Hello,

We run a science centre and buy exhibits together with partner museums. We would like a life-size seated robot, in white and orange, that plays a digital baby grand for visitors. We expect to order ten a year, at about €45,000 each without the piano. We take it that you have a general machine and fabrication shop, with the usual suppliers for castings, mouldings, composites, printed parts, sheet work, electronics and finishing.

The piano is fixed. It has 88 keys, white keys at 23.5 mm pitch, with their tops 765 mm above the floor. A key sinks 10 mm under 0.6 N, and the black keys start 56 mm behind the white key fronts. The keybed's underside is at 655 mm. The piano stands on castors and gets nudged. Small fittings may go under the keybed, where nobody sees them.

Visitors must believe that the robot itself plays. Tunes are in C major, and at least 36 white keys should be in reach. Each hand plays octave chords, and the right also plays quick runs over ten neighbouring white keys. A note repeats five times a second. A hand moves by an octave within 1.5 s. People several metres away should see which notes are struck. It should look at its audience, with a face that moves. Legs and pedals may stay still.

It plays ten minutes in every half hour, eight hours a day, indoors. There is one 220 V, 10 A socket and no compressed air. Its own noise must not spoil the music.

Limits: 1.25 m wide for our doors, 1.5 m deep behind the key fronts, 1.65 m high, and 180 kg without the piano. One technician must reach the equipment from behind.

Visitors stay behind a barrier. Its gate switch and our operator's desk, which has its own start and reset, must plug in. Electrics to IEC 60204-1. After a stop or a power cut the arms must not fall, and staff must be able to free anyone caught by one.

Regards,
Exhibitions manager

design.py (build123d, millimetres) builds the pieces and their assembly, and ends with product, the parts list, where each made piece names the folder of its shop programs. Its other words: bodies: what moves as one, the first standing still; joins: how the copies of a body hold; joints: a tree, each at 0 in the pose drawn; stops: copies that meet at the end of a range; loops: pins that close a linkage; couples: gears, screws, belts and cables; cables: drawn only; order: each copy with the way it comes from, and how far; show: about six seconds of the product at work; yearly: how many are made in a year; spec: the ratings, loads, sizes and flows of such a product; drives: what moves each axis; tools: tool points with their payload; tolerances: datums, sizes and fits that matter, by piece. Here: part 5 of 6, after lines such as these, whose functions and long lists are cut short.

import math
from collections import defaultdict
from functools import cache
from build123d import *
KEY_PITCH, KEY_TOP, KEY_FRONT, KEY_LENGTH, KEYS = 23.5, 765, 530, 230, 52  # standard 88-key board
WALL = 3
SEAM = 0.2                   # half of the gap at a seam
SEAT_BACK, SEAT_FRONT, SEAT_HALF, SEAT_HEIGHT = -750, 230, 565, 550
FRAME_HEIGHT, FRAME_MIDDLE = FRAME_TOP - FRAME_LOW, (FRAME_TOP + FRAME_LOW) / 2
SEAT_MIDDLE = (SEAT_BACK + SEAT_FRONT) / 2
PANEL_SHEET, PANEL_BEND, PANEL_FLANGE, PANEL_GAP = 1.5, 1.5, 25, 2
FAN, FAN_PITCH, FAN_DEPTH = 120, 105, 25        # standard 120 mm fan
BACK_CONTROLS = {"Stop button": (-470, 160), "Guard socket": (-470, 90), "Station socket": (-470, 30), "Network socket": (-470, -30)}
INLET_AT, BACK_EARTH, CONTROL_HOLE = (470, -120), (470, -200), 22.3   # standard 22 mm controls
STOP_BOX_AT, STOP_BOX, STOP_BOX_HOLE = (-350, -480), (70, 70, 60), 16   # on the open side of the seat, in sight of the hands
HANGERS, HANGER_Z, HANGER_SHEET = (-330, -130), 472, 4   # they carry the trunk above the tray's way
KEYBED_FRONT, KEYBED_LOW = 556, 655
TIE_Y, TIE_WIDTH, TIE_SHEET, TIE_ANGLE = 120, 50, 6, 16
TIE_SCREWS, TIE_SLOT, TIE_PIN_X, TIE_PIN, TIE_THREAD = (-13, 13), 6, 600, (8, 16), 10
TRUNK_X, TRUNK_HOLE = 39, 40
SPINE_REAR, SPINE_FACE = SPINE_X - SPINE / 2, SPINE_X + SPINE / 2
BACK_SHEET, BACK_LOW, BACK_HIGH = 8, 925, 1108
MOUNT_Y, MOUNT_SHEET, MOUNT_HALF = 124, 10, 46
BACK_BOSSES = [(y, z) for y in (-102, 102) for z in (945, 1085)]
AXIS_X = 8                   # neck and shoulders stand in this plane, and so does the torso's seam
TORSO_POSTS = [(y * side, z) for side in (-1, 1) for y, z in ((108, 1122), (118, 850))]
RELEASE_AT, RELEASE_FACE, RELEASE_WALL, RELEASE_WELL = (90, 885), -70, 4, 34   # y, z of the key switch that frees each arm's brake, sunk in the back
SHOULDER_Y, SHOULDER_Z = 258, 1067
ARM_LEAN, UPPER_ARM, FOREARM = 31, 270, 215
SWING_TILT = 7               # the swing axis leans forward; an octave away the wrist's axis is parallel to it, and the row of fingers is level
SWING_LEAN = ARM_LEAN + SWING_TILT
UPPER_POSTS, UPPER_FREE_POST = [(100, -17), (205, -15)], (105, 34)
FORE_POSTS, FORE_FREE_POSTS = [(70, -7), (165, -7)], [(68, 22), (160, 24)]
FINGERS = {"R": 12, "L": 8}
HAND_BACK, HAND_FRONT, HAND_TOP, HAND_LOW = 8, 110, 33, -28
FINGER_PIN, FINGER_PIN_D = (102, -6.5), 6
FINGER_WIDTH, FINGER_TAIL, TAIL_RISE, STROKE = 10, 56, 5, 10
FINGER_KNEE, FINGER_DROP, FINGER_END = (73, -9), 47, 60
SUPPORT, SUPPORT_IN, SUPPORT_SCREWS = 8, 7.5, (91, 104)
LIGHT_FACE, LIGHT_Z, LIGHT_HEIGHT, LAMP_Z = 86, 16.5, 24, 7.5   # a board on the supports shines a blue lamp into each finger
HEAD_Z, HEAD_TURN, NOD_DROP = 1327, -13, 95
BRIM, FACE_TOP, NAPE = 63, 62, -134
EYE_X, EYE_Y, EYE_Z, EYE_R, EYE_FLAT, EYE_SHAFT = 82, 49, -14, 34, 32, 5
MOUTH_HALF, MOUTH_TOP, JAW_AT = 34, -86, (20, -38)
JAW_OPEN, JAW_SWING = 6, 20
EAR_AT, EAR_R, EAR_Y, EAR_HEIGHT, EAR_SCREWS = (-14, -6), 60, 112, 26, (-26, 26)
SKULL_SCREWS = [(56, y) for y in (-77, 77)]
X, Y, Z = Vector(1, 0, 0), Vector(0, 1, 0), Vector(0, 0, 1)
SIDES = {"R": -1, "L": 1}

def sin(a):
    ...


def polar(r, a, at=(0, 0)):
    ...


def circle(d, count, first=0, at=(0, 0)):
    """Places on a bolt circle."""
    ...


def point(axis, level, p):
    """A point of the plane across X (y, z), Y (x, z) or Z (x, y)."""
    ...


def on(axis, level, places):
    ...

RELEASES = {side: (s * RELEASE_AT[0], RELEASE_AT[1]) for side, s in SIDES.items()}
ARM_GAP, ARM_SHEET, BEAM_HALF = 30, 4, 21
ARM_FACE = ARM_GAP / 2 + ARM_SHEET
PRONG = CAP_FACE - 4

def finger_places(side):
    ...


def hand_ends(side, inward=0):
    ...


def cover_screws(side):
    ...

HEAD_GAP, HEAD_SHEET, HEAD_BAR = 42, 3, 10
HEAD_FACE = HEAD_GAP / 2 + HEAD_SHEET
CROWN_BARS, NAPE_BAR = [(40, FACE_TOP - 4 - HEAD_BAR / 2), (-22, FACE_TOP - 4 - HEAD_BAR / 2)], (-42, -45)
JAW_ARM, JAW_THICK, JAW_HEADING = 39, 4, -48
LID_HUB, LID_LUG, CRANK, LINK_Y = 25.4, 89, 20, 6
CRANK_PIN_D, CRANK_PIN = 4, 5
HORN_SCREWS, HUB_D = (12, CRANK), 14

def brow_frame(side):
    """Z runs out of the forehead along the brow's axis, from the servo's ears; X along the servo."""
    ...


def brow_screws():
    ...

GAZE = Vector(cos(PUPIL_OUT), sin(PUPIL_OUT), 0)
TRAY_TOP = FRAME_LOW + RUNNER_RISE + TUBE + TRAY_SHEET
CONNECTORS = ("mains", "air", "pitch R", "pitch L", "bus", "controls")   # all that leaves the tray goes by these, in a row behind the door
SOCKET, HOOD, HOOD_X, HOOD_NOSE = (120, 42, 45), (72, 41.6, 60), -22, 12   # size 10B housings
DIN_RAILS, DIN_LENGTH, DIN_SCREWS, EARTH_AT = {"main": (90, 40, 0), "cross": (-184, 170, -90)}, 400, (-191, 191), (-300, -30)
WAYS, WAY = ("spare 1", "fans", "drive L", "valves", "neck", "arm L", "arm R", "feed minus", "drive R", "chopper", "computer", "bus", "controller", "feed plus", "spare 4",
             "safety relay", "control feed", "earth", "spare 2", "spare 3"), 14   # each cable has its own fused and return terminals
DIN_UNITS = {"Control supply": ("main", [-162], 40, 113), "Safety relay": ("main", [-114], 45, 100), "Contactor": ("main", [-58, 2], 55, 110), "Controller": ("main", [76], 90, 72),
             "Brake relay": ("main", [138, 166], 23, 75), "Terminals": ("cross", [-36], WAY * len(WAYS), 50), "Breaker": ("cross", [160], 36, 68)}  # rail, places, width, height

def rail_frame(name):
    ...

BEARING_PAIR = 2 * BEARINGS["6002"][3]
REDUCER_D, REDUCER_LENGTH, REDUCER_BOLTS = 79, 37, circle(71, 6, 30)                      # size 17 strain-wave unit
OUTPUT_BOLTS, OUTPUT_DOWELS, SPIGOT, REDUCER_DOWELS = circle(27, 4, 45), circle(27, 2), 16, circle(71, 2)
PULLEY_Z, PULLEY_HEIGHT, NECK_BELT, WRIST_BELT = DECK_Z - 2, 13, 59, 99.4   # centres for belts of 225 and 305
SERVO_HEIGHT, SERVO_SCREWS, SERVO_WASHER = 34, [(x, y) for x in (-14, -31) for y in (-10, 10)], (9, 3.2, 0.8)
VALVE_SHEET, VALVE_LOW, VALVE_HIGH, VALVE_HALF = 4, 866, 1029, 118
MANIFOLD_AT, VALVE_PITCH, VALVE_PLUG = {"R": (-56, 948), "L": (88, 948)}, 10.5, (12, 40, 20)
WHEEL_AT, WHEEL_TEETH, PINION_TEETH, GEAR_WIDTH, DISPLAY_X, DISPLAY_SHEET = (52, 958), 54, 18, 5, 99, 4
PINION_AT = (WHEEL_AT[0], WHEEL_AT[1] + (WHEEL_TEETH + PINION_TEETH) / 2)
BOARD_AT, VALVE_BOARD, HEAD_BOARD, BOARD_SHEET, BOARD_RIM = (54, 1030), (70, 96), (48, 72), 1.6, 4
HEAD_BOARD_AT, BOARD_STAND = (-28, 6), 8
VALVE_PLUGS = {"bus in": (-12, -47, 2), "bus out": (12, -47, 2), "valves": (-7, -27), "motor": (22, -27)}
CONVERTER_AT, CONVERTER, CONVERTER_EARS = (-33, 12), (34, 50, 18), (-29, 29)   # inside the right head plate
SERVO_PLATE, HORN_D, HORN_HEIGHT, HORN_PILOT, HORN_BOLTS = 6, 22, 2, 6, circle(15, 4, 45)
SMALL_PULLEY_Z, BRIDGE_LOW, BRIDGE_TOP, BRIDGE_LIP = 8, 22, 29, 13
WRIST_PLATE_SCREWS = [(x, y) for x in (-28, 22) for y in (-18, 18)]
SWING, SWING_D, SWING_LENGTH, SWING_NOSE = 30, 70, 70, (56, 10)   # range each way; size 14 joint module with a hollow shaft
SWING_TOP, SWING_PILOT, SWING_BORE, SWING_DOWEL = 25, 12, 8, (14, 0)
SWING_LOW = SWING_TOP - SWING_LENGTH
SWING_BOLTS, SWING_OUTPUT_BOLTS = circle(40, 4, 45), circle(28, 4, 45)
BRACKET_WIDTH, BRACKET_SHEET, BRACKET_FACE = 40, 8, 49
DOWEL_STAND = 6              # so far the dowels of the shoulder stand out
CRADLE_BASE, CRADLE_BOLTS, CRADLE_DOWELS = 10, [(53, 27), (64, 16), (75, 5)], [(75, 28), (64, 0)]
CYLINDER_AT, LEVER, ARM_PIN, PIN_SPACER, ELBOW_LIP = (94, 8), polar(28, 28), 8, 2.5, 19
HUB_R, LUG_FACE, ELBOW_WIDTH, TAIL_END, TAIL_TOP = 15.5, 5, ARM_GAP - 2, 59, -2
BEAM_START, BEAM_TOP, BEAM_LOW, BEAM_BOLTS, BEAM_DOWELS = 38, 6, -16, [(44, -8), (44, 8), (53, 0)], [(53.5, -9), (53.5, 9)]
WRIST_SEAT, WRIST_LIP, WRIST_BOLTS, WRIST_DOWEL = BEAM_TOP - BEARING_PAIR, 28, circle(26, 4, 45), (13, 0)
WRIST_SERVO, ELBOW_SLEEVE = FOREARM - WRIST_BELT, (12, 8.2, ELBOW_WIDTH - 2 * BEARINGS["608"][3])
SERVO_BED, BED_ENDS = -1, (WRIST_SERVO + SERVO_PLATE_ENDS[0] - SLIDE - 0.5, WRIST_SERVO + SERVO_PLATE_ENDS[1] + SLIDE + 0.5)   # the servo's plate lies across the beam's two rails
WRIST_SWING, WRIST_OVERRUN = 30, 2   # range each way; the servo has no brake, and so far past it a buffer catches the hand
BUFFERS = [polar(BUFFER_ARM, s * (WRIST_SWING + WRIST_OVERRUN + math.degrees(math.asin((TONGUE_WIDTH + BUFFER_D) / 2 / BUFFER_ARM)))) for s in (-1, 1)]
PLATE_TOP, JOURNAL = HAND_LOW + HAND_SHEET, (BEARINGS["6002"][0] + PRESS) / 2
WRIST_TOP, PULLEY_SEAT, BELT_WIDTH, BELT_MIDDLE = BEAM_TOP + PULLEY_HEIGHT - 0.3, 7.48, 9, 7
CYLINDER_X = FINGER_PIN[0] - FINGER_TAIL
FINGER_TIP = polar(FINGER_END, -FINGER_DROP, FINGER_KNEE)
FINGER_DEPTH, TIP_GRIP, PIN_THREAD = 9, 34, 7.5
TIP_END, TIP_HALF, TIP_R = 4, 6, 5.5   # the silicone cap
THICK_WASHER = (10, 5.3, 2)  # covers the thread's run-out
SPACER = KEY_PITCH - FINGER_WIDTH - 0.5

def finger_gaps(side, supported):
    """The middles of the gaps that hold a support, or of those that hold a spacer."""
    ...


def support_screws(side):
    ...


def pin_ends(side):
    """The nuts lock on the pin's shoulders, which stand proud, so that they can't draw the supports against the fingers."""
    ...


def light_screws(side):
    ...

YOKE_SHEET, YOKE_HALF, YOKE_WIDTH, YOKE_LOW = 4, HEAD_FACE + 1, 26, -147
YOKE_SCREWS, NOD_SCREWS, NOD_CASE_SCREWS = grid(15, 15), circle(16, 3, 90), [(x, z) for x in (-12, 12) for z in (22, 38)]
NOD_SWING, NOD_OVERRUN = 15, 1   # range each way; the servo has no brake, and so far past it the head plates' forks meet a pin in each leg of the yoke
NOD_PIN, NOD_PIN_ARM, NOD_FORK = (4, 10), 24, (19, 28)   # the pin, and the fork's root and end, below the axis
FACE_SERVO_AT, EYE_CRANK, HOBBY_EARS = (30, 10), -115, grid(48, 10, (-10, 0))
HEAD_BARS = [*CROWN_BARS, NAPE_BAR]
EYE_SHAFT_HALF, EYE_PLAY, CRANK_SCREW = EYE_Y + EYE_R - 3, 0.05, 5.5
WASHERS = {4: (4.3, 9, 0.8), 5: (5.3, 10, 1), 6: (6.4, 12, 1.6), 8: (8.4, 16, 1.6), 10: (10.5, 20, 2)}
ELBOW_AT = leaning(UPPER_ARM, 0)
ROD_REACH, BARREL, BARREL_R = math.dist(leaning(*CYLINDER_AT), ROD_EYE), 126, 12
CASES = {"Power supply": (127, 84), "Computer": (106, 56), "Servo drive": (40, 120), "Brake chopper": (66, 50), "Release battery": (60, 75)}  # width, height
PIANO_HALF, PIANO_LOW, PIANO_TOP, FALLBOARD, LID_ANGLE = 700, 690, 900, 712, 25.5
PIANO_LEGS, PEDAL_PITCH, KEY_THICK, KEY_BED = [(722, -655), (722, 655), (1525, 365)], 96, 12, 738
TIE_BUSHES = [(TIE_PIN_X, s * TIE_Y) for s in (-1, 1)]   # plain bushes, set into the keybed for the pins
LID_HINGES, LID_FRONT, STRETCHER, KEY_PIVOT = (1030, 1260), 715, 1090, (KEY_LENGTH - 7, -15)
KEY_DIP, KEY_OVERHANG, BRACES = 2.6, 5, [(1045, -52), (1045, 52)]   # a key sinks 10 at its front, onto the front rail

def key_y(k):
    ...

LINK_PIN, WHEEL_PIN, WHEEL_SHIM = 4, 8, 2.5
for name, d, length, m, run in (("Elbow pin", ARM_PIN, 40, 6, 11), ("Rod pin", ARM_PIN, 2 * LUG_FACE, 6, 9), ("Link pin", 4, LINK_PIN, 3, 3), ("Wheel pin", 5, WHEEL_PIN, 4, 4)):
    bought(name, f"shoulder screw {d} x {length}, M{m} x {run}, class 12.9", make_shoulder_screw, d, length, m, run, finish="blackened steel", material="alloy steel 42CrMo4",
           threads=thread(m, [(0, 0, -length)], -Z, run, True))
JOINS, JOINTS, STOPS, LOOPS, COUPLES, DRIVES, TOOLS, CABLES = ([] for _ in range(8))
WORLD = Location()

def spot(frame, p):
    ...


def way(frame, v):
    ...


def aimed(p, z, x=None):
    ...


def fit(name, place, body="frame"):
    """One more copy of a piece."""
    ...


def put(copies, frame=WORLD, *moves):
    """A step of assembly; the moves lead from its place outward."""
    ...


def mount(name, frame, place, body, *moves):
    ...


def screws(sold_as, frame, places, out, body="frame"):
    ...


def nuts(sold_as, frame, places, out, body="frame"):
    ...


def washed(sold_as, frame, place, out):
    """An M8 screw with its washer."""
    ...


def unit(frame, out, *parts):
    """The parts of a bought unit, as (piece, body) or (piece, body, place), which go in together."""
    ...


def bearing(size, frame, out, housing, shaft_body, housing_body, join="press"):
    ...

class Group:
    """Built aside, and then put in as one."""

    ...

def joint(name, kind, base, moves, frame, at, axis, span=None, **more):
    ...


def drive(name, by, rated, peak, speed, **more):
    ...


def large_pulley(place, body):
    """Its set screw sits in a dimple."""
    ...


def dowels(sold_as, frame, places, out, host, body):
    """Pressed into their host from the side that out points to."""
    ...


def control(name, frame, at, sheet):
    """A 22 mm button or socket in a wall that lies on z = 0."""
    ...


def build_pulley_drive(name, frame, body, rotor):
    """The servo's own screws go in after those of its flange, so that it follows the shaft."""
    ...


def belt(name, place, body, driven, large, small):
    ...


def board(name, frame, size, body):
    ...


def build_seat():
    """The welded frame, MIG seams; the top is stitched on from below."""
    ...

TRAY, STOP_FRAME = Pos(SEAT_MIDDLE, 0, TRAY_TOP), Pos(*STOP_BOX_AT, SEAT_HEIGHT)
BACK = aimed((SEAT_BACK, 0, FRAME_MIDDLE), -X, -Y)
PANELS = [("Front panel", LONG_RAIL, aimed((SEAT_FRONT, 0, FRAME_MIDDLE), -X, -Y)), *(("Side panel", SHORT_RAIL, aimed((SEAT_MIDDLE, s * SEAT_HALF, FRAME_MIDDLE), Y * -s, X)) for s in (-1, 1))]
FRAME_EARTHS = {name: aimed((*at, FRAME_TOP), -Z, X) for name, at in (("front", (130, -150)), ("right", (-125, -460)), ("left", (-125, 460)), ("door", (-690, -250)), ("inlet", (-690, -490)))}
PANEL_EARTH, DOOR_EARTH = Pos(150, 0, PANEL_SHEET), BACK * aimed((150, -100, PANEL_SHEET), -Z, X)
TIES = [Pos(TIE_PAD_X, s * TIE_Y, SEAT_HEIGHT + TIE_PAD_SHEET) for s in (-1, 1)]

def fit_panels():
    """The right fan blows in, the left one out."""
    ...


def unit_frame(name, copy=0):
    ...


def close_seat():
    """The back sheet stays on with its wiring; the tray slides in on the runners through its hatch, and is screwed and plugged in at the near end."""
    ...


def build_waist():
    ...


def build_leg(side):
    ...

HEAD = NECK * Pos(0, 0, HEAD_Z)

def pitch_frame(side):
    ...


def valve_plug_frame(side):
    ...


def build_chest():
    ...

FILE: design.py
def close_torso():
    """It comes last, when the arms' tube couplings and all cables are plugged in."""
    with Group("torso back", WORLD, X * -130):
        mount("Torso back", WORLD, WORLD, "frame")
        for at in RELEASES.values():
            control("Key switch", aimed(point(X, RELEASE_FACE + RELEASE_WALL, at), -X), (0, 0), RELEASE_WALL)
    screws("ISO4762 M4x12", WORLD, on(X, SPINE_REAR - BACK_SHEET - 4, BACK_BOSSES), -X)
    with Group("torso front", WORLD, X * 180):
        shell = mount("Torso front", WORLD, WORLD, "frame")
        for name, out in (("Chest window", X * -160), ("Collar", (X + Z) * 40), ("Belly band", X * 40)):
            JOINS.append([mount(name, WORLD, WORLD, "frame", out), shell, "glue"])
    screws("TAPPING 4.2x19", WORLD, on(X, AXIS_X - SEAM - 4, TORSO_POSTS), -X)


def arm_frames(side):
    """Shoulder (upright), upper arm, forearm and hand."""
    shoulder = Pos(AXIS_X, SIDES[side] * SHOULDER_Y, SHOULDER_Z)
    forearm = shoulder * Pos(ELBOW_AT[0], 0, ELBOW_AT[1])
    return shoulder, shoulder * Rot(0, 90 - ARM_LEAN, 0), forearm, forearm * Pos(FOREARM, 0, 0)


def swing_frame(side):
    return arm_frames(side)[0] * Rot(0, SWING_TILT, 0)


def cylinder_frame(side):
    """Z runs from the elbow actuator's pin to the eye on the lever."""
    shoulder, arm, forearm, wrist = arm_frames(side)
    top, eye = Vector(spot(arm, point(Y, 0, CYLINDER_AT))), Vector(spot(forearm, point(Y, 0, LEVER)))
    return aimed(top, eye - top, (eye - top).cross(Y))


CLEAR_OF_CHEST = 20          # over the keys an arm swings 27 inward, and pitched up so far, all the way


def lifted(side, pitch=5):
    """The hand is off the keys. Over them, a finger stops short of its full swing, when its key meets the front rail."""
    return {f"pitch {side}": pitch}


def build_forearm(side, frame):
    upper, fore, hand, rotor = f"upper arm {side}", f"forearm {side}", f"hand {side}", f"wrist servo {side}"
    knuckle = mount("Elbow knuckle", frame, WORLD, fore)
    half = ELBOW_WIDTH / 2
    bearing("608", frame * aimed((0, -half, 0), Y), Z * -12, knuckle, upper, fore)
    mount("Elbow sleeve", frame, aimed((0, 7 - half, 0), Y), upper, Y * 25)
    bearing("608", frame * aimed((0, half - 7, 0), Y), Z * 12, knuckle, upper, fore)
    dowels("ISO2338 4x16", frame, on(Z, BEAM_TOP - 16, BEAM_DOWELS), Z, knuckle, fore)
    beam = mount("Forearm beam", frame, WORLD, fore, Z * 30)
    screws("ISO4762 M4x16", frame, on(Z, BEAM_TOP, BEAM_BOLTS), Z, fore)
    place = frame * Pos(WRIST_SERVO, 0, SERVO_BED)
    with Group(rotor, place, Z * 50):
        servo, small = build_pulley_drive("Wrist servo plate", place, fore, rotor)
    nuts("Servo washer", place, on(Z, SERVO_PLATE, WRIST_PLATE_SCREWS), Z, fore)
    screws("ISO7380 M3x12", place, on(Z, SERVO_PLATE + SERVO_WASHER[2], WRIST_PLATE_SCREWS), Z, fore)
    rings = [bearing("6002", frame * Pos(FOREARM, 0, WRIST_SEAT + up), Z * 25, beam, hand, fore) for up in (0, BEARING_PAIR / 2)]
    shaft = mount("Wrist shaft", frame, Pos(FOREARM, 0, 0), hand, Z * -40)
    JOINS.extend([ring, shaft, "press"] for ring in rings)
    large = large_pulley(frame * Pos(FOREARM, 0, BEAM_TOP), hand)
    mount("Wide washer", frame, Pos(FOREARM, 0, BEAM_TOP + PULLEY_HEIGHT), hand, Z * 10)
    screws("ISO7380 M6x12", frame, [(FOREARM, 0, BEAM_TOP + PULLEY_HEIGHT + 1.6)], Z, hand)
    belt("Wrist belt", frame * Pos(FOREARM, 0, SERVO_BED + SMALL_PULLEY_Z + BELT_MIDDLE) * Rot(0, 0, 180), fore, f"wrist {side}", large, small)
    joint(f"wrist {side}", "hinge", fore, hand, frame, (FOREARM, 0, 0), Z, [-WRIST_SWING, WRIST_SWING], after=lifted(side))
    joint(f"wrist {side} servo", "hinge", fore, rotor, place, (0, 0, 0), Z)
    drive(f"wrist {side}", servo, 2, 7, 180)


FINGER_SWING, FINGER_NOSE = 10, Pos(point(Y, 0, FINGER_TIP)) * Rot(0, FINGER_DROP, 0)


def build_comb(side, frame):
    """Supports, fingers and spacers are threaded on the pin, and its nuts keep them together. The pin lines the supports up."""
    hand, (y0, y1), fingers = f"hand {side}", pin_ends(side), {}
    row = [(y, "Pin support") for y in hand_ends(side, SUPPORT_IN)] + [(y, "Middle support") for y in finger_gaps(side, True)]
    row += [(y, "Finger") for y in finger_places(side)] + [(y, "Finger spacer") for y in finger_gaps(side, False)]

    def end_nut(y, out):
        nuts("Thick washer", frame, [point(Y, y, FINGER_PIN)], out, hand)
        nuts("DIN1587 M5", frame, [point(Y, y, FINGER_PIN) + out * THICK_WASHER[2]], out, hand)

    mount(f"Finger pin {side}", frame, aimed(point(Y, (y0 + y1) / 2, FINGER_PIN), Y), hand)
    end_nut(y0, -Y)
    for y, name in sorted(row):
        off = Y * (y1 - y + 25)
        if name == "Finger":
            k = finger_places(side).index(y) + 1
            fingers[k] = mount(name, frame, Pos(point(Y, y, FINGER_PIN)), f"finger {side}{k}", off)
        else:
            mount(name, frame, aimed(point(Y, y - SPACER / 2, FINGER_PIN), Y) if name == "Finger spacer" else Pos(0, y, 0), hand, off)
    end_nut(y1, Y)
    tips = [fit("Finger tip", frame * Pos(point(Y, y, FINGER_PIN)) * FINGER_NOSE, f"finger {side}{k}") for k, y in enumerate(finger_places(side), 1)]
    JOINS.extend([tip, fingers[k], "press"] for k, tip in enumerate(tips, 1))
    return put(tips, frame * FINGER_NOSE, X * (TIP_GRIP + 10))


def light_frame(side):
    """In the hand; the lamps face forward."""
    return aimed((LIGHT_FACE - BOARD_SHEET, sum(hand_ends(side)) / 2, LIGHT_Z), X, Y)


def build_hand(side, frame):
    hand, places = f"hand {side}", finger_places(side)
    dowels("ISO2338 4x10", frame, [(*WRIST_DOWEL, HAND_LOW)], Z, mount(f"Hand plate {side}", frame, Pos(0, 0, HAND_LOW), hand), hand)
    screws("Wrist buffer", frame, on(Z, PLATE_TOP, BUFFERS), Z, hand)
    for k, y in enumerate(places, 1):
        finger, lifter, pivot = f"finger {side}{k}", f"rod {side}{k}", frame * Pos(FINGER_PIN[0], y, FINGER_PIN[1])
        cylinder = unit(frame * Pos(CYLINDER_X, y, PLATE_TOP), Z * 40, ("Finger cylinder", hand), ("Cylinder rod", lifter))
        joint(finger, "hinge", hand, finger, pivot, (0, 0, 0), Y, [0, FINGER_SWING], after=lifted(side))
        joint(lifter, "slide", hand, lifter, pivot, (-FINGER_TAIL, 0, TAIL_RISE), Z, [0, STROKE], after=lifted(side))
        LOOPS.append({"between": [finger, lifter], "type": "slot", "at": spot(pivot, (-FINGER_TAIL, 0, TAIL_RISE)), "axis": tuple(Y), "along": tuple(X)})
        drive(finger, cylinder, 0.42, 0.55, 300)  # 11 N at 0.4 MPa less the spring, on the tail
    put([fit("Cylinder nut", frame * aimed((CYLINDER_X, y, HAND_LOW), -Z), hand) for y in places], frame, Z * -30)
    with Group(f"fingers {side}", frame, X * 90):
        tips = build_comb(side, frame)
    screws("ISO4762 M3x10", frame, on(Z, HAND_LOW, support_screws(side)), -Z, hand)
    card = frame * light_frame(side)
    mount(f"Light board {side}", card, WORLD, hand, Z * -3, Y * 40)
    screws("ISO7380 M3x8", card, on(Z, 0, light_screws(side)), -Z, hand)
    TOOLS.append({"on": tips[len(tips) // 2], "at": spot(frame, (FINGER_PIN[0] + FINGER_TIP[0], places[len(tips) // 2], FINGER_PIN[1] + FINGER_TIP[1])), "payload_kg": 0.2})


def build_arm(side):
    s, shoulder, (arm, forearm, wrist) = SIDES[side], swing_frame(side), arm_frames(side)[1:]
    yoke, upper, fore, hand = f"shoulder {side}", f"upper arm {side}", f"forearm {side}", f"hand {side}"
    barrel, piston, out, other = f"elbow cylinder {side}", f"elbow rod {side}", Y * s, "RL"[side == "R"]
    flange, turn = pitch_frame(side) * Pos(0, 0, MOUNT_SHEET + REDUCER_LENGTH) * Rot(0, 0, s * SWING_TILT), Rot(0, 0, 90 - 90 * s)
    with Group(f"pitch shaft {side}", flange, Z * 50):
        dowels("ISO2338 5x50", flange, on(Z, -DOWEL_STAND, OUTPUT_DOWELS), Z, mount("Pitch shaft", flange, WORLD, yoke), yoke)
    bracket = mount("Shoulder bracket", shoulder, turn, yoke, out * 20)
    screws("ISO4762 M5x55", shoulder, on(Y, s * (BRACKET_SHEET - BRACKET_FACE), OUTPUT_BOLTS), out, yoke)
    dowels("ISO2338 4x14", shoulder * turn, [(*SWING_DOWEL, SWING_TOP - DOWEL_STAND)], Z, bracket, yoke)
    with Group(f"arm {side}", shoulder, Z * -(DOWEL_STAND + 3), out * 300):
        cradle = mount("Arm cradle", shoulder, WORLD, upper)
        dowels("ISO2338 5x40", arm, on(Y, -20, CRADLE_DOWELS), Y, cradle, upper)
        dowels("ISO2338 4x16", shoulder, [(*SWING_DOWEL, SWING_LOW + DOWEL_STAND)], -Z, cradle, upper)
        swing = unit(shoulder, Z * 90, ("Swing actuator", yoke, turn), ("Swing output", upper))
        screws("ISO4762 M4x16", shoulder, on(Z, SWING_LOW - CRADLE_BASE, SWING_OUTPUT_BOLTS), -Z, upper)
        mount("Arm plate", arm, Pos(0, -ARM_FACE, 0), upper, Y * -20)
        mount("Elbow shim", forearm, aimed((0, -ARM_GAP / 2, 0), Y), upper, Y * 20)
        with Group(f"forearm {side}", WORLD, Y * 60):
            build_forearm(side, forearm)
        mount("Elbow shim", forearm, aimed((0, ELBOW_WIDTH / 2, 0), Y), upper, Y * 20)
        line, eye = cylinder_frame(side), spot(forearm, point(Y, 0, LEVER))
        cylinder = unit(line, X * 70 + Z * 10, ("Elbow cylinder", barrel), ("Elbow rod", piston))
        mount("Pivot sleeve", arm, aimed(point(Y, -ARM_GAP / 2, CYLINDER_AT), Y), upper, Y * 35)
        screws("Rod pin", forearm, [point(Y, -LUG_FACE, LEVER)], -Y, fore)
        mount("Arm plate", arm, Pos(0, ARM_GAP / 2, 0), upper, Y * 20)
        screws("ISO4762 M5x45", arm, on(Y, s * ARM_FACE, CRADLE_BOLTS), out, upper)
        nuts("ISO10511 M5", arm, on(Y, -s * ARM_FACE, CRADLE_BOLTS), -out, upper)
        pivots = [CYLINDER_AT, (UPPER_ARM, 0)]
        nuts("Pin spacer", arm, on(Y, s * ARM_FACE, pivots), out, upper)
        screws("Elbow pin", arm, on(Y, s * (ARM_FACE + PIN_SPACER), pivots), out, upper)
        nuts("ISO7089 M6", arm, on(Y, -s * ARM_FACE, pivots), -out, upper)
        nuts("ISO10511 M6", arm, on(Y, -s * (ARM_FACE + WASHERS[6][2]), pivots), -out, upper)
        for name, frame, link, posts, free, seat in (("Upper arm", arm, upper, UPPER_POSTS, [UPPER_FREE_POST], ARM_FACE), ("Forearm", forearm, fore, FORE_POSTS, FORE_FREE_POSTS, BEAM_HALF)):
            mount(f"{name} outer {side}", frame, WORLD, link, out * 60)
            mount(f"{name} inner {side}", frame, WORLD, link, out * -40)
            screws("TAPPING 2.9x13", frame, on(Y, -s * (seat + 3), posts) + on(Y, -s * 5, free), -out, link)
        with Group(f"hand {side}", WORLD, Z * -6, X * 60):
            build_hand(side, wrist)
        screws("ISO4762 M4x10", wrist, on(Z, HAND_LOW, WRIST_BOLTS), -Z, hand)
        mount(f"Hand cover {side}", wrist, WORLD, hand, X * -14, Z * 70)
        screws("TAPPING 2.9x13", wrist, on(Z, HAND_LOW, cover_screws(side)), -Z, hand)
    screws("ISO7380 M4x14", shoulder, on(Z, SWING_TOP + BRACKET_SHEET, SWING_BOLTS), Z, yoke)
    JOINS.append([mount("Shoulder grommet", shoulder, Pos(0, 0, SWING_TOP + BRACKET_SHEET), yoke, Z * 15), bracket, "press"])
    mount(f"Shoulder cap {side}", arm, WORLD, upper, X * -110)
    screws("ISO7380 M4x10", arm, [(0, 0, PRONG + 3)], Z, upper)
    joint(f"swing {side}", "hinge", yoke, upper, shoulder, (0, 0, SWING_LOW), Z, [-SWING, SWING], after={**lifted(side, CLEAR_OF_CHEST), **lifted(other, CLEAR_OF_CHEST), f"swing {other}": -SWING * s})
    joint(f"elbow {side}", "hinge", upper, fore, forearm, (0, 0, 0), -Y, [-35, 35])
    joint(barrel, "hinge", upper, barrel, WORLD, line.position, Y, [-8, 8])
    joint(piston, "slide", barrel, piston, line, (0, 0, BARREL), Z, [-20, 20])
    LOOPS.append({"between": [piston, fore], "at": eye, "axis": tuple(Y)})
    drive(f"swing {side}", swing, 10, 20, 180, brake=True)
    drive(f"elbow {side}", cylinder, 8.3, 12.4, 60, brake=True)  # on the lever at its worst angle; a heavier push slips the brake and runs the ball screw back


def heading(a):
    return point(Y, 0, polar(1, a))


def face_servo(at, y, toward, angle, horn_body):
    """A servo in a head plate, its horn toward +Y or -Y and at that angle in the side view."""
    frame = HEAD * aimed(point(Y, y, at), toward, X)
    servo = unit(frame, Z * 32, ("Face servo", "head"), ("Face horn", horn_body, Rot(0, 0, -angle * toward.Y)))
    screws("ISO7380 M3x6", frame, on(Z, 2.5, HOBBY_EARS), Z, "head")
    return servo


CONVERTER_FRAME = HEAD * aimed(point(Y, -HEAD_GAP / 2, CONVERTER_AT), Y, X)

def build_head_frame():
    inner, eyes = HEAD_GAP / 2, HEAD * Pos(EYE_X, 0, EYE_Z)
    plates = {-1: mount("Head plate R", HEAD, Pos(0, -HEAD_FACE, 0), "head")}
    lid_servo = face_servo(FACE_SERVO_AT, -inner, Y, LID_LUG, "lid horn")
    jaw_servo = face_servo(JAW_AT, -HEAD_FACE, -Y, JAW_HEADING - JAW_OPEN, "jaw")
    mount("Servo converter", CONVERTER_FRAME, WORLD, "head", Z * 20)
    screws("ISO7380 M3x6", CONVERTER_FRAME, [(0, v, 3) for v in CONVERTER_EARS], Z, "head")
    nod_servo = unit(HEAD * Pos(0, 0, -NOD_DROP), Y * 20, ("Nod servo", "head"), ("Nod horns", "neck"))
    put([fit("Head bar", HEAD * Pos(x, 0, z), "head") for x, z in HEAD_BARS], HEAD, Y * 20)
    with Group("left head plate", HEAD, Y * 30):
        plates[1] = mount("Head plate L", HEAD, Pos(0, inner, 0), "head")
        eye_servo = face_servo(FACE_SERVO_AT, inner, -Y, EYE_CRANK, "eye horn")
    for s in (-1, 1):
        screws("ISO7380 M3x8", HEAD, [(x, s * HEAD_FACE, z - NOD_DROP) for x, z in NOD_CASE_SCREWS], Y * s, "head")
        screws("ISO7380 M4x10", HEAD, on(Y, s * HEAD_FACE, HEAD_BARS), Y * s, "head")
        JOINS.append([mount("Flanged bush", eyes, aimed((0, s * HEAD_FACE, 0), Y * s), "head", Y * s * 10), plates[s], "press"])
    crank = eyes * aimed((0, LINK_Y, 0), Y, heading(EYE_CRANK))
    with Group("eye crank", HEAD, X * 40):
        hub = mount("Eye crank", crank, WORLD, "eyes")
        JOINS.append([mount("Threaded insert", crank, aimed((0, -HUB_D / 2, CRANK_SCREW), -Y), "eyes", Y * -10), hub, "press"])  # set hot
    mount("Lids", eyes, WORLD, "lids", (X + Z) * 40)
    for side, s in SIDES.items():
        centre = eyes * Pos(0, s * EYE_Y, 0)
        with Group(f"eye {side}", HEAD, Z * -60):
            eyeball = mount(f"Eyeball {side}", centre, WORLD, "eyes")
            JOINS.append([mount("Threaded insert", centre, aimed((-HUB_D / 2, 0, 0), -X), "eyes", X * -15), eyeball, "press"])  # set hot
            gaze = Vector(GAZE.X, s * GAZE.Y, 0)
            JOINS.append([mount("Pupil", centre, aimed(gaze * (EYE_R - 4), gaze), "eyes", gaze * 10), eyeball, "glue"])
    mount("Eye shaft", eyes, aimed((0, 0, 0), Y), "eyes", Y * 170)
    grip = (EYE_SHAFT - EYE_PLAY) / 2 + 4
    screws("ISO4026 M3x4", eyes, [(-grip, s * EYE_Y, 0) for s in (-1, 1)], -X, "eyes")
    screws("ISO4026 M3x4", crank, [(0, -grip, CRANK_SCREW)], -Y, "eyes")
    along = point(Y, 0, (EYE_X - FACE_SERVO_AT[0], EYE_Z - FACE_SERVO_AT[1]))
    for name, part, s, angle, servo, span, speed in (("eyes", "eye", 1, EYE_CRANK, eye_servo, [-20, 20], 200), ("lids", "lid", -1, LID_LUG, lid_servo, [0, 50], 250)):
        horn, link, pin = f"{part} horn", f"{part} link", polar(CRANK, angle, FACE_SERVO_AT)
        mount("Face link", HEAD, aimed(point(Y, s * (LINK_Y - 0.2), pin), Y * -s, along), link, Y * -s * (CRANK_PIN + 0.2), *([X * 15, Z * -16] if s > 0 else [Z * 12]), X * 80)
        screws("Link pin", HEAD, [point(Y, s * (LINK_Y - LINK_PIN), pin)], Y * -s, horn)
        joint(name, "hinge", "head", name, eyes, (0, s * HEAD_FACE, 0), Y, span)
        joint(horn, "hinge", "head", horn, HEAD, point(Y, s * 12, FACE_SERVO_AT), Y, span)
        joint(link, "hinge", horn, link, HEAD, point(Y, s * (LINK_Y - 1), pin), Y, [-span[1], -span[0]])
        LOOPS.append({"between": [link, name], "at": spot(eyes, point(Y, s * (LINK_Y - 1), polar(CRANK, angle))), "axis": way(HEAD, Y)})
        drive(name, servo, 0.3, 1.07, speed)
    board("Head board", HEAD * aimed(point(Y, HEAD_FACE, HEAD_BOARD_AT), Y, -X), HEAD_BOARD, "head")
    mount("Jaw spacer", HEAD, aimed(point(Y, HEAD_FACE, JAW_AT), Y), "head", Y * 10)
    dropped = HEAD * Pos(point(Y, 0, JAW_AT)) * Rot(0, JAW_OPEN, 0) * Pos(-point(Y, 0, JAW_AT))
    with Group("jaw", HEAD, heading(JAW_HEADING) * 90):
        jaw = mount("Jaw", dropped, WORLD, "jaw")
        bearing("623", HEAD * aimed(point(Y, JAW_ARM, JAW_AT), Y), Z * 10, jaw, "head", "jaw", "glue")
    screws("ISO4762 M3x22", HEAD, [point(Y, JAW_ARM + JAW_THICK, JAW_AT)], Y, "head")
    screws("ISO7380 M3x8", dropped, on(Y, -JAW_ARM - JAW_THICK, [polar(r, JAW_HEADING, JAW_AT) for r in HORN_SCREWS]), -Y, "jaw")
    joint("jaw", "hinge", "head", "jaw", HEAD, point(Y, -JAW_ARM, JAW_AT), Y, [-JAW_OPEN, JAW_SWING - JAW_OPEN])
    joint("nod", "hinge", "neck", "head", HEAD, (0, 0, -NOD_DROP), Y, [-NOD_SWING, NOD_SWING])
    drive("jaw", jaw_servo, 0.5, 1.07, 100)
    drive("nod", nod_servo, 3, 10, 45)


def build_head():
    with Group("nod yoke", HEAD, Z * 20):
        yoke = mount("Nod yoke", HEAD, Pos(0, 0, YOKE_LOW), "neck")
        for s in (-1, 1):
            dowels("ISO2338 {}x{}".format(*NOD_PIN), HEAD, [(0, s * (YOKE_HALF + YOKE_SHEET - NOD_PIN[1]), -NOD_DROP - NOD_PIN_ARM)], Y * s, yoke, "neck")
    screws("ISO4762 M3x10", HEAD, on(Z, YOKE_LOW + YOKE_SHEET, YOKE_SCREWS), Z, "neck")
    JOINS.append([mount("Flanged bush", HEAD, Pos(0, 0, YOKE_LOW + YOKE_SHEET), "neck", Z * 10), "Nod yoke-1", "press"])  # guards the cable, whose crimped contacts get their plug housing after threading
    with Group("head frame", HEAD, Z * 50):
        build_head_frame()
    for s in (-1, 1):
        screws("ISO7380 M3x8", HEAD, [(x, s * (YOKE_HALF + YOKE_SHEET), z - NOD_DROP) for x, z in NOD_SCREWS], Y * s, "neck")
    with Group("face", HEAD, X * 190):
        mount("Face", HEAD, WORLD, "head")
        for side, s in SIDES.items():
            frame, brow = HEAD * brow_frame(s), f"brow {side}"
            servo = unit(frame, Z * -40, ("Brow servo", "head"), ("Brow spline", brow, Pos(0, 0, 2.1)))
            screws("TAPPING 2.2x9.5", frame, on(Z, -2.5, brow_screws()), -Z, "head")
            JOINS.append([mount("Brow", frame, WORLD, brow, Z * 30), servo[1], "press"])
            screws("ISO4762 M2x8", frame, [(0, 0, 16)], Z, brow)
            joint(brow, "hinge", "head", brow, frame, (0, 0, 8), Z * s, [-15, 15])
            drive(brow, servo, 0.1, 0.22, 100)
    screws("ISO7380 M4x12", HEAD, [(CROWN_BARS[0][0], 0, FACE_TOP)], Z, "head")
    with Group("skull", HEAD, Z * 3, X * -260):
        mount("Skull", HEAD, WORLD, "head")
        for s in (-1, 1):
            ear = HEAD * aimed(point(Y, s * EAR_Y, EAR_AT), Y * s, X)
            mount("Ear", ear, WORLD, "head", Z * 20)
            screws("TAPPING 3.5x13", ear, [(0, v, -WALL) for v in EAR_SCREWS], -Z, "head")
    screws("TAPPING 3.5x16", HEAD, on(Z, FACE_TOP + 4, SKULL_SCREWS), Z, "head")
    screws("ISO4762 M4x16", HEAD, [(CROWN_BARS[1][0], 0, FACE_TOP + 4)], Z, "head")


# The tune: in each bar, the keys that each hand has moved to the left, and the fingers that strike
OCTAVE, REACH = 7, UPPER_ARM * sin(SWING_LEAN) + FOREARM
TUNE = [{"R": (-OCTAVE, (1, 5, 12)), "L": (-OCTAVE, (1, 8))}, {"R": (0, (5, 8, 10)), "L": (0, (2, 6))}, {"R": (OCTAVE, (1, 7, 12)), "L": (OCTAVE, (1, 3, 8))}]
HOVER, HOME_ELBOW = 6, 4     # the tips wait so far above the keys; at home the elbow draws them back to the middle of the keys' heads
SHIFT_LIFT = 1.5             # the arm pitches up so far before it shifts, as the row of tips dips on the way
TIP_CENTRE = (TIP_END - TIP_R, 0, TIP_R - TIP_HALF)


def key_under(side, finger, shift):
    return round((SIDES[side] * SHOULDER_Y + finger_places(side)[finger - 1]) / KEY_PITCH + (KEYS - 1) / 2) + shift


# The keys within reach
PLAYED = sorted({key_under(side, k, shift) for shift in (OCTAVE, -OCTAVE, 0) for side in SIDES for k in range(1, FINGERS[side] + 1)})


def finger_frame(side, finger, pitch, swing, elbow, wrist):
    return (swing_frame(side) * Rot(0, -pitch, 0) * Rot(0, 0, swing) * Rot(0, -SWING_TILT, 0) * Pos(point(Y, 0, ELBOW_AT)) * Rot(0, -elbow, 0) * Pos(FOREARM, 0, 0) * Rot(0, 0, wrist)
            * Pos(point(Y, finger_places(side)[finger - 1], FINGER_PIN)))


def arm_pose(side, shift):
    """Pitch, swing, elbow and wrist, with the hand square to the keys and level, at home or an octave to either side."""
    swing, elbow = math.degrees(math.asin(shift * KEY_PITCH / REACH)), -SWING_TILT if shift else HOME_ELBOW
    x, y, z = Vector(spot(finger_frame(side, 1, 0, swing, elbow, -swing) * FINGER_NOSE, TIP_CENTRE)) - (AXIS_X, 0, SHOULDER_Z)
    pitch = math.asin((KEY_TOP + HOVER + TIP_R - SHOULDER_Z) / math.hypot(x, z)) - math.atan2(z, x)
    return {"pitch": math.degrees(pitch), "swing": swing, "elbow": elbow, "wrist": -swing}


def strike(side, finger, shift, dip):
    """The angle at which a finger has pressed its key down by dip; at KEY_DIP the key is on the front rail."""
    pivot = finger_frame(side, finger, **arm_pose(side, shift))
    key = (Pos(KEY_FRONT + KEY_PIVOT[0], 0, KEY_TOP + KEY_PIVOT[1]) * Rot(0, -dip, 0) * Pos(0, 0, -KEY_PIVOT[1])).inverse()
    clear = lambda a: spot(key * pivot * Rot(0, a, 0) * FINGER_NOSE, TIP_CENTRE)[2] > TIP_R
    return max(k / 10 for k in range(10 * FINGER_SWING + 1) if clear(k / 10))


def place_piano():
    """The seat is levelled until the fingers hover evenly; the piano is rolled over the ties, and their pins are screwed up into its bushes."""
    for place in TIES:
        mount("Piano tie", place, WORLD, "frame", Z * 20)
        for y in TIE_SCREWS:
            washed("ISO4762 M8x16", place, (0, y, TIE_SHEET), Z)
    keys = {k: fit("White key", Pos(KEY_FRONT, key_y(k), KEY_TOP), f"key {k}") for k in PLAYED}
    copies = [case := fit("Piano case", WORLD), fit("Soundboard", WORLD), fit("Black keys", WORLD), fit("Piano lid", WORLD), fit("Resting keys", Pos(KEY_FRONT, 0, KEY_TOP)), *keys.values()]
    copies += [fit("Castor", Pos(*p)) for p in PIANO_LEGS] + [fit("Pedal", Pos(0, k * PEDAL_PITCH, 0)) for k in (-1, 0, 1)]
    copies += [fit("Lid hinge", Pos(x, PIANO_HALF, PIANO_TOP)) for x in LID_HINGES] + [fit("Lyre brace", Pos(*p)) for p in BRACES]
    put(copies, WORLD, X * 400)
    screws("Locating pin", WORLD, on(Z, KEYBED_LOW - TIE_SHEET, TIE_BUSHES), -Z)
    for k, key in keys.items():
        joint(f"key {k}", "hinge", "frame", f"key {k}", WORLD, (KEY_FRONT + KEY_PIVOT[0], key_y(k), KEY_TOP + KEY_PIVOT[1]), -Y, [0, KEY_DIP], holds_by="load")  # the piano's action lifts it again
        STOPS.append({"joint": f"key {k}", "at": KEY_DIP, "between": [key, case]})


def performance():
    """It lifts its hands to greet, then plays."""
    both = lambda name, value: {f"{name} {side}": value for side in SIDES}
    arms = lambda shifts: {f"{name} {side}": value for side, shift in shifts.items() for name, value in arm_pose(side, shift).items()}
    raised = lambda shifts: {f"pitch {side}": arm_pose(side, shift)["pitch"] + SHIFT_LIFT for side, shift in shifts.items()}
    home = dict.fromkeys(SIDES, 0)
    show = [{"move": {**both("pitch", 22), **both("elbow", 18), **both("brow", 14), "neck turn": -22, "nod": -8, "jaw": 12, "eyes": -10, "chest wheel": 80}, "seconds": 1},
            {"move": {**arms(home), **raised(home), **both("brow", 0), "neck turn": -HEAD_TURN, "nod": 12, "jaw": -JAW_OPEN, "eyes": 16, "lids": 45, "chest wheel": 160}, "seconds": 1}]
    show.append({"light": True, "seconds": 0.1})
    for k, bar in enumerate(TUNE, 1):
        shifts = {side: shift for side, (shift, fingers) in bar.items()}
        chord = [(side, n, shift) for side, (shift, fingers) in bar.items() for n in fingers]
        pressed = lambda dip: {**{f"finger {side}{n}": strike(side, n, shift, dip) for side, n, shift in chord}, **{f"key {key_under(*note)}": dip for note in chord}}
        show.append({"move": {**arms(shifts), "neck turn": 1.5 * sum(shifts.values()) - HEAD_TURN, "nod": 3 + 3 * k, "lids": 0, "chest wheel": 160 + 50 * k}, "seconds": 0.7})
        show += [{"move": move, "seconds": 0.15, "steady": True} for move in (pressed(0), pressed(KEY_DIP), pressed(0), dict.fromkeys(pressed(0), 0))]
        show.append({"move": raised(shifts), "seconds": 0.25})
    return show + [{"move": {**arms(home), "neck turn": 0, "nod": 0, "jaw": 0, "eyes": 0, "chest wheel": 360}, "seconds": 0.7}]


build_seat()
fit_panels()
build_waist()
build_chest()
for hand in SIDES:
    build_leg(hand)
for hand in SIDES:
    build_arm(hand)
build_head()
close_torso()
close_seat()
place_piano()


RUBBER, GREY, AIR, EARTH = "black rubber", "grey plastic", "blue plastic", "#9ac020 plastic"
FEEDER = 8.5                                               # single cores of 16 mm2
FINGER_TUBE, LANES = 2.5, circle(7.8, 9) + circle(3, 3)    # twelve tubes side by side in one loom
TRUNK = dict(zip(("neck", "air L", "arm L", "release L", "valves", "release R", "arm R", "air R", "power L", "encoder L", "encoder R", "power R"),
                 circle(25, 8, 0, (TRUNK_X, 0)) + circle(10, 4, 45, (TRUNK_X, 0))))
TRUNK_LOOPS = {"neck": (50, 160), "air L": (110, 90), "arm L": (50, 90), "release L": (50, 90), "valves": (50, 90), "release R": (50, 80), "arm R": (20, 140),
               "air R": (50, 90), "power L": (60, 120), "encoder L": (50, 90), "encoder R": (50, 90), "power R": (50, 90)}   # each hangs in its own loop: so far ahead of its plug, and below its lane


def run(body, frame, *places):
    return [(body, Vector(spot(frame, p))) for p in places]


def fixed(*places):
    return run("frame", WORLD, *places)


def courses(path, start, end):
    """The direction of a smooth line at each of its places."""
    legs = [b - a for (_, a), (_, b) in zip(path, path[1:])]
    return [Vector(start).normalized(), *((a / a.length ** 2 + b / b.length ** 2).normalized() for a, b in zip(legs, legs[1:])), Vector(end).normalized()]


def cable(d, finish, start, path, end):
    CABLES.append({"d": d, "finish": finish, "through": [[body, tuple(p), tuple(t)] for (body, p), t in zip(path, courses(path, start, end))]})


def lane(path, start, end, offset):
    """A path beside the middle of a loom."""
    across, out = X, []
    for (body, p), t in zip(path, courses(path, start, end)):
        across = (across - t * across.dot(t)).normalized()
        out.append((body, p + across * offset[0] + t.cross(across) * offset[1]))
    return out


def terminal(name, along=0, row=1, copy=0):
    """A terminal of a unit on the tray; its wire leaves upward."""
    if name in DIN_UNITS:
        rail, places, width, height = DIN_UNITS[name]
        return Vector(spot(TRAY * rail_frame(rail), (places[copy] + along, row * 34, 0.65 * height)))
    width, height = CASES[name]
    return Vector(spot(unit_frame(name, copy), (along, width / 2 - 7, height + 10)))


def strip(name, row=1):
    return terminal("Terminals", (WAYS.index(name) - (len(WAYS) - 1) / 2) * WAY, row)


def socket(name, across=0, along=36):
    """Where a cable of the tray enters a connector."""
    return Vector(spot(unit_frame("Tray socket", CONNECTORS.index(name)), (along, across, SOCKET[2])))


def hood(name, along=0, across=0):
    """Where a cable of the cabinet enters its plug."""
    return Vector(spot(unit_frame("Tray socket", CONNECTORS.index(name)), (HOOD_X + along, across, SOCKET[2] + HOOD[2])))


def jumper(d, finish, a, b, high):
    """An arch from one terminal on the tray to another, so high above the tray."""
    span = Vector(b.X - a.X, b.Y - a.Y, 0)
    step = span.normalized() * min(span.length / 2, max(span.length / 4, 45))
    tops = [a + step] if span.length < 130 else [a + step, b - step]
    cable(d, finish, Z, fixed(a, *((p.X, p.Y, TRAY_TOP + high) for p in tops), b), -Z)


def lug(stud):
    return Vector(spot(stud, (13, 0, 2.6)))


def wire_mains():
    inlet, tray_stud = Vector(spot(BACK, (*INLET_AT, PANEL_SHEET - 28))), Vector(spot(TRAY, (EARTH_AT[0] + 13, EARTH_AT[1], 1.6)))
    cable(8, RUBBER, X, fixed(inlet, inlet + (55, 20, 50), (-650, -350, 360), (-620, -100, 370), hood("mains")), -Z)
    cable(3, EARTH, X, fixed(inlet - Z * 15, inlet + (26, 12, -35), inlet + (16, 14, -72), spot(BACK, (BACK_EARTH[0] - 13, BACK_EARTH[1], -1.6))), -X)
    cable(3, EARTH, X, fixed(inlet + Z * 15, inlet + (40, -16, 70), lug(FRAME_EARTHS["inlet"])), Z)
    for name, stud in zip(FRAME_EARTHS, [*(place * PANEL_EARTH for _, opening, place in PANELS), DOOR_EARTH]):
        cable(3, EARTH, way(stud, Z), fixed(lug(stud), lug(stud) + Vector(way(stud, Z)) * 45 + Z * 60, lug(FRAME_EARTHS[name])), Z)
    cable(7, RUBBER, Z, fixed(terminal("Breaker", 10), (-385, -25, 230), (-290, -60, 310), (-215, -100, 321), spot(unit_frame("Compressor"), (0, -50, 230))), -Y)
    jumper(3, EARTH, socket("mains", -12), tray_stud, 60)
    jumper(3, EARTH, socket("mains", 12), strip("earth", -1), 90)
    jumper(8, RUBBER, socket("mains"), terminal("Breaker", 0, -1), 170)
    jumper(8, RUBBER, terminal("Breaker", -12), terminal("Power supply", -80), 160)
    jumper(6, RUBBER, terminal("Breaker", 0), terminal("Control supply", 10, -1), 135)


def wire_rails():
    red, contactor = "red plastic", lambda row, copy: terminal("Contactor", -14, row, copy)
    jumper(FEEDER, red, terminal("Power supply", 20), contactor(1, 1), 150)
    jumper(FEEDER, red, terminal("Contactor", 14, -1, 1), contactor(-1, 0), 135)
    jumper(FEEDER, red, contactor(1, 0), strip("feed plus"), 120)
    jumper(FEEDER, RUBBER, terminal("Power supply", -40), strip("feed minus"), 150)
    jumper(7, RUBBER, strip("drive R"), terminal("Servo drive", -30), 170)
    jumper(7, RUBBER, strip("drive L"), terminal("Servo drive", -30, copy=1), 190)
    jumper(7, RUBBER, strip("chopper"), terminal("Brake chopper"), 120)
    jumper(7, RUBBER, strip("arm R", -1), socket("bus", -15), 175)
    jumper(7, RUBBER, strip("arm L", -1), socket("bus", -5), 175)
    jumper(6, RUBBER, strip("neck", -1), socket("bus", 5), 80)
    jumper(5, RUBBER, strip("valves", -1), socket("bus", 15), 80)
    jumper(6, RUBBER, strip("control feed"), terminal("Control supply", -8), 110)
    jumper(4, RUBBER, strip("safety relay"), terminal("Safety relay", -18), 105)
    jumper(4, RUBBER, strip("controller"), terminal("Controller", -10), 180)
    jumper(4, RUBBER, strip("computer"), terminal("Computer", -40), 80)
    jumper(3, RUBBER, strip("fans", -1), socket("controls", 0, 52), 70)
    jumper(3, RUBBER, terminal("Control supply", 17, -1), terminal("Release battery", -64), 105)
    jumper(3, RUBBER, terminal("Release battery", -44), terminal("Safety relay", 3, -1), 105)
    jumper(7, "orange rubber", terminal("Servo drive", 8), socket("pitch R", 0), 235)
    jumper(7, "orange rubber", terminal("Servo drive", 8, copy=1), socket("pitch L", 0), 245)
    for side, s in SIDES.items():
        fan = Vector(SEAT_MIDDLE + 42, s * (SEAT_HALF - PANEL_SHEET - FAN_DEPTH), FRAME_MIDDLE - 56)
        over = [(-290, -480, 300), (-560, -380, 480), (-650, -120, 495), (-645, 200, 470)] if s < 0 else [(-290, 480, 250), (-520, 410, 300)]
        cable(3, RUBBER, Y * -s, fixed(fan, *over, hood("controls", 16 + 10 * s, 0)), -Z)


def wire_controls():
    relay, brake = lambda along, row=1: terminal("Safety relay", along, row), lambda copy, along, row=1: terminal("Brake relay", along, row, copy)
    for k, (name, at) in enumerate(BACK_CONTROLS.items()):
        start, end = Vector(spot(BACK, (*at, PANEL_SHEET - (45 if name == "Stop button" else 25)))), hood("controls", 6 - 11 * k, 13)
        cable(5, RUBBER, X, fixed(start, (end.X - 20, end.Y + 70, start.Z), end), -Z)
    cable(5, RUBBER, -Z, run("frame", STOP_FRAME, (0, 0, STOP_BOX[2] - 45), (0, 0, -2), (0, 0, -15)) + fixed((-410, -450, 500), (-640, -250, 515), (-670, 150, 500), hood("controls", -20, -12)), -Z)
    jumper(8, GREY, socket("controls", -12), relay(-16, -1), 270)   # stops, guard and reset
    jumper(4, GREY, socket("controls", 0), terminal("Controller", -22), 115)   # start
    jumper(5, GREY, socket("controls", 12), terminal("Computer", -10), 160)   # Ethernet
    jumper(4, GREY, relay(-4), terminal("Servo drive", -18), 230)   # safe torque off
    jumper(4, GREY, relay(2), terminal("Servo drive", -18, copy=1), 210)
    jumper(4, GREY, relay(15), terminal("Contactor", 12), 120)   # coils and mirror contacts
    jumper(4, GREY, relay(9), terminal("Contactor", 12, 1, 1), 150)
    jumper(3, GREY, relay(19, -1), terminal("Controller", -38, -1), 180)
    jumper(3, GREY, relay(13, -1), brake(0, -5, -1), 205)   # live only after a stop or in a power cut
    jumper(3, GREY, brake(0, 5, -1), brake(1, 5, -1), 63)
    jumper(4, GREY, brake(0, 5), terminal("Servo drive", 18), 170)   # brake outputs
    jumper(4, GREY, brake(1, 5), terminal("Servo drive", 18, copy=1), 195)
    jumper(5, GREY, brake(0, -5), socket("pitch R", -12), 180)   # brake coils and key switches
    jumper(5, GREY, brake(1, -5), socket("pitch L", -12), 240)
    jumper(5, GREY, terminal("Servo drive", 28), socket("pitch R", 12), 250)   # encoders
    jumper(5, GREY, terminal("Servo drive", 28, copy=1), socket("pitch L", 12), 260)
    jumper(4, GREY, terminal("Controller", 36), terminal("Servo drive", -6), 160)   # CAN
    jumper(4, GREY, terminal("Controller", 24), terminal("Servo drive", -6, copy=1), 180)
    jumper(3, GREY, terminal("Controller", 0), strip("bus"), 185)
    jumper(5, GREY, terminal("Controller", 12), terminal("Computer", 45), 110)
    air = unit_frame("Air unit")
    jumper(3, GREY, relay(-4, -1), Vector(spot(air, (20, 0, 180))), 230)   # dump valve
    jumper(3, GREY, terminal("Controller", -20, -1), Vector(spot(air, (34, 0, 180))), 380)   # pressure switch


def pipe_seat():
    compressor, air, bottle = (unit_frame(name) for name in ("Compressor", "Air unit", "Drain bottle"))
    cable(8, AIR, -X, run("frame", compressor, (190, 0, 95)) + run("frame", air, (-100, 60, 121), (-50, 0, 120)), -Y)
    cable(8, AIR, -Y, run("frame", air, (50, 0, 120), (88, 16, 165), (40, 45, 235), (-220, 62, 230)) + fixed(socket("air")), -Z)
    cable(4, "clear", Y, run("frame", compressor, (124, -9, 20), (128, -80, 22)) + run("frame", bottle, (140, 0, 130), (40, 0, 195), (6, 0, 155)), -Z)
    cable(4, "clear", -Z, run("frame", air, (-28, 0, 30), (-46, 0, 13), (-90, -10, 50)) + run("frame", bottle, (-10, -50, 170), (-6, -22, 185), (-6, -4, 155)), -Z)


def trunk(name, source):
    """From a plug on the tray, through the hangers, the seat and the waist, to the floor of the chest."""
    (x, y), bend = TRUNK[name], 60
    z, r = HANGER_Z + TRUNK_X - x, bend + x - TRUNK_X
    turn = [point(Y, y, polar(r, a, (TRUNK_X - bend, HANGER_Z + bend))) for a in (-90, -45, 0)]
    ahead, low = TRUNK_LOOPS[name]
    return fixed(source, (source.X + ahead, 0.7 * source.Y, z - low), *((HANGERS[0] + along, y, z) for along in (-60, -30)), (HANGERS[1], y, z), turn[0] - X * 15, *turn, turn[-1] + Z * 15,
                 (x, y, 720), (x, y, 740))


def wire_chest():
    boards = {side: aimed((SPINE_REAR - BACK_SHEET - BOARD_STAND - BOARD_SHEET, s * BOARD_AT[0], BOARD_AT[1]), -X, -Y) for side, s in SIDES.items()}
    plug = lambda side, name: Vector(spot(boards[side], VALVE_PLUGS[name]))
    for side, s in SIDES.items():
        y, z = MANIFOLD_AT[side]
        cable(7, "orange rubber", Z, trunk(f"power {side}", hood(f"pitch {side}", 20)) + fixed((43, s * 6, 900), (46, s * 17, 995), (66, s * 42, 1034), (72, s * 76, 1058))
              + run("frame", pitch_frame(side), (28, 0, -32)), -X)
        cable(5, GREY, Z, trunk(f"encoder {side}", hood(f"pitch {side}", -20)) + fixed((34, s * 5, 900), (33, s * 10, 985), (50, s * 29, 1022), (62, s * 40, 1049))
              + run("frame", pitch_frame(side), (28, 0, -76)), -X)
        inlet = Vector(SPINE_FACE + VALVE_SHEET + 9, y + 14, z - FINGERS[side] * VALVE_PITCH / 2 - 22)
        cable(6, AIR, Z, trunk(f"air {side}", hood("air", 0, s * 10)) + fixed((46, s * 20 + inlet.Y / 6, 810), *([(28, 85, 845)] if s > 0 else []), inlet), Z)
        key = point(X, RELEASE_FACE + 36, RELEASES[side]) - Z * 11
        cable(3, RUBBER, Z, trunk(f"release {side}", hood(f"pitch {side}")) + fixed((22, s * 30, 795), (4, s * 52, 820), (-20, s * 76, 840), key), Z)
        round_plate = [(-22, -104, 972), (0, -122, 992), (19, -113, 991)] if s < 0 else [(-24, 96, 972), (-10, 118, 1004), (8, 125, 1012), (21, 119, 1019)]
        cable(4, GREY, -X, fixed(plug(side, "valves"), (-91, s * 72, 985), (-74, s * 77, 959), (-45, s * 78, 957), *round_plate)
              + run("frame", valve_plug_frame(side), (0, VALVE_PLUG[1] / 2, 12)), way(valve_plug_frame(side), -Y))
    cable(5, RUBBER, Z, trunk("valves", hood("bus", -27)) + fixed((24, -8, 800), (17, -33, 836), (-25, -44, 868), (-66, -43, 925), plug("R", "bus in")), Z)
    cable(4, RUBBER, -Z, fixed(plug("R", "bus out"), (-80, -45, 945), (-76, 0, 932), (-80, 45, 945), plug("L", "bus in")), Z)
    cable(2, RUBBER, -X, fixed(plug("L", "motor"), (-84, 34, 990), (-72, 44, 963), (-48, 48, 960), (-20, 50, 1005), (11, 52, 1038), (45, 53, 1006), point(X, DISPLAY_X - 24, PINION_AT)), X)
    cable(6, RUBBER, Z, trunk("neck", hood("bus", 27)) + fixed((56, 0, 900), (66, -6, 975), (84, -32, 1004), (90, -42, 1028), (90, -33, 1047), (90, -14.25, 1052)), Y)
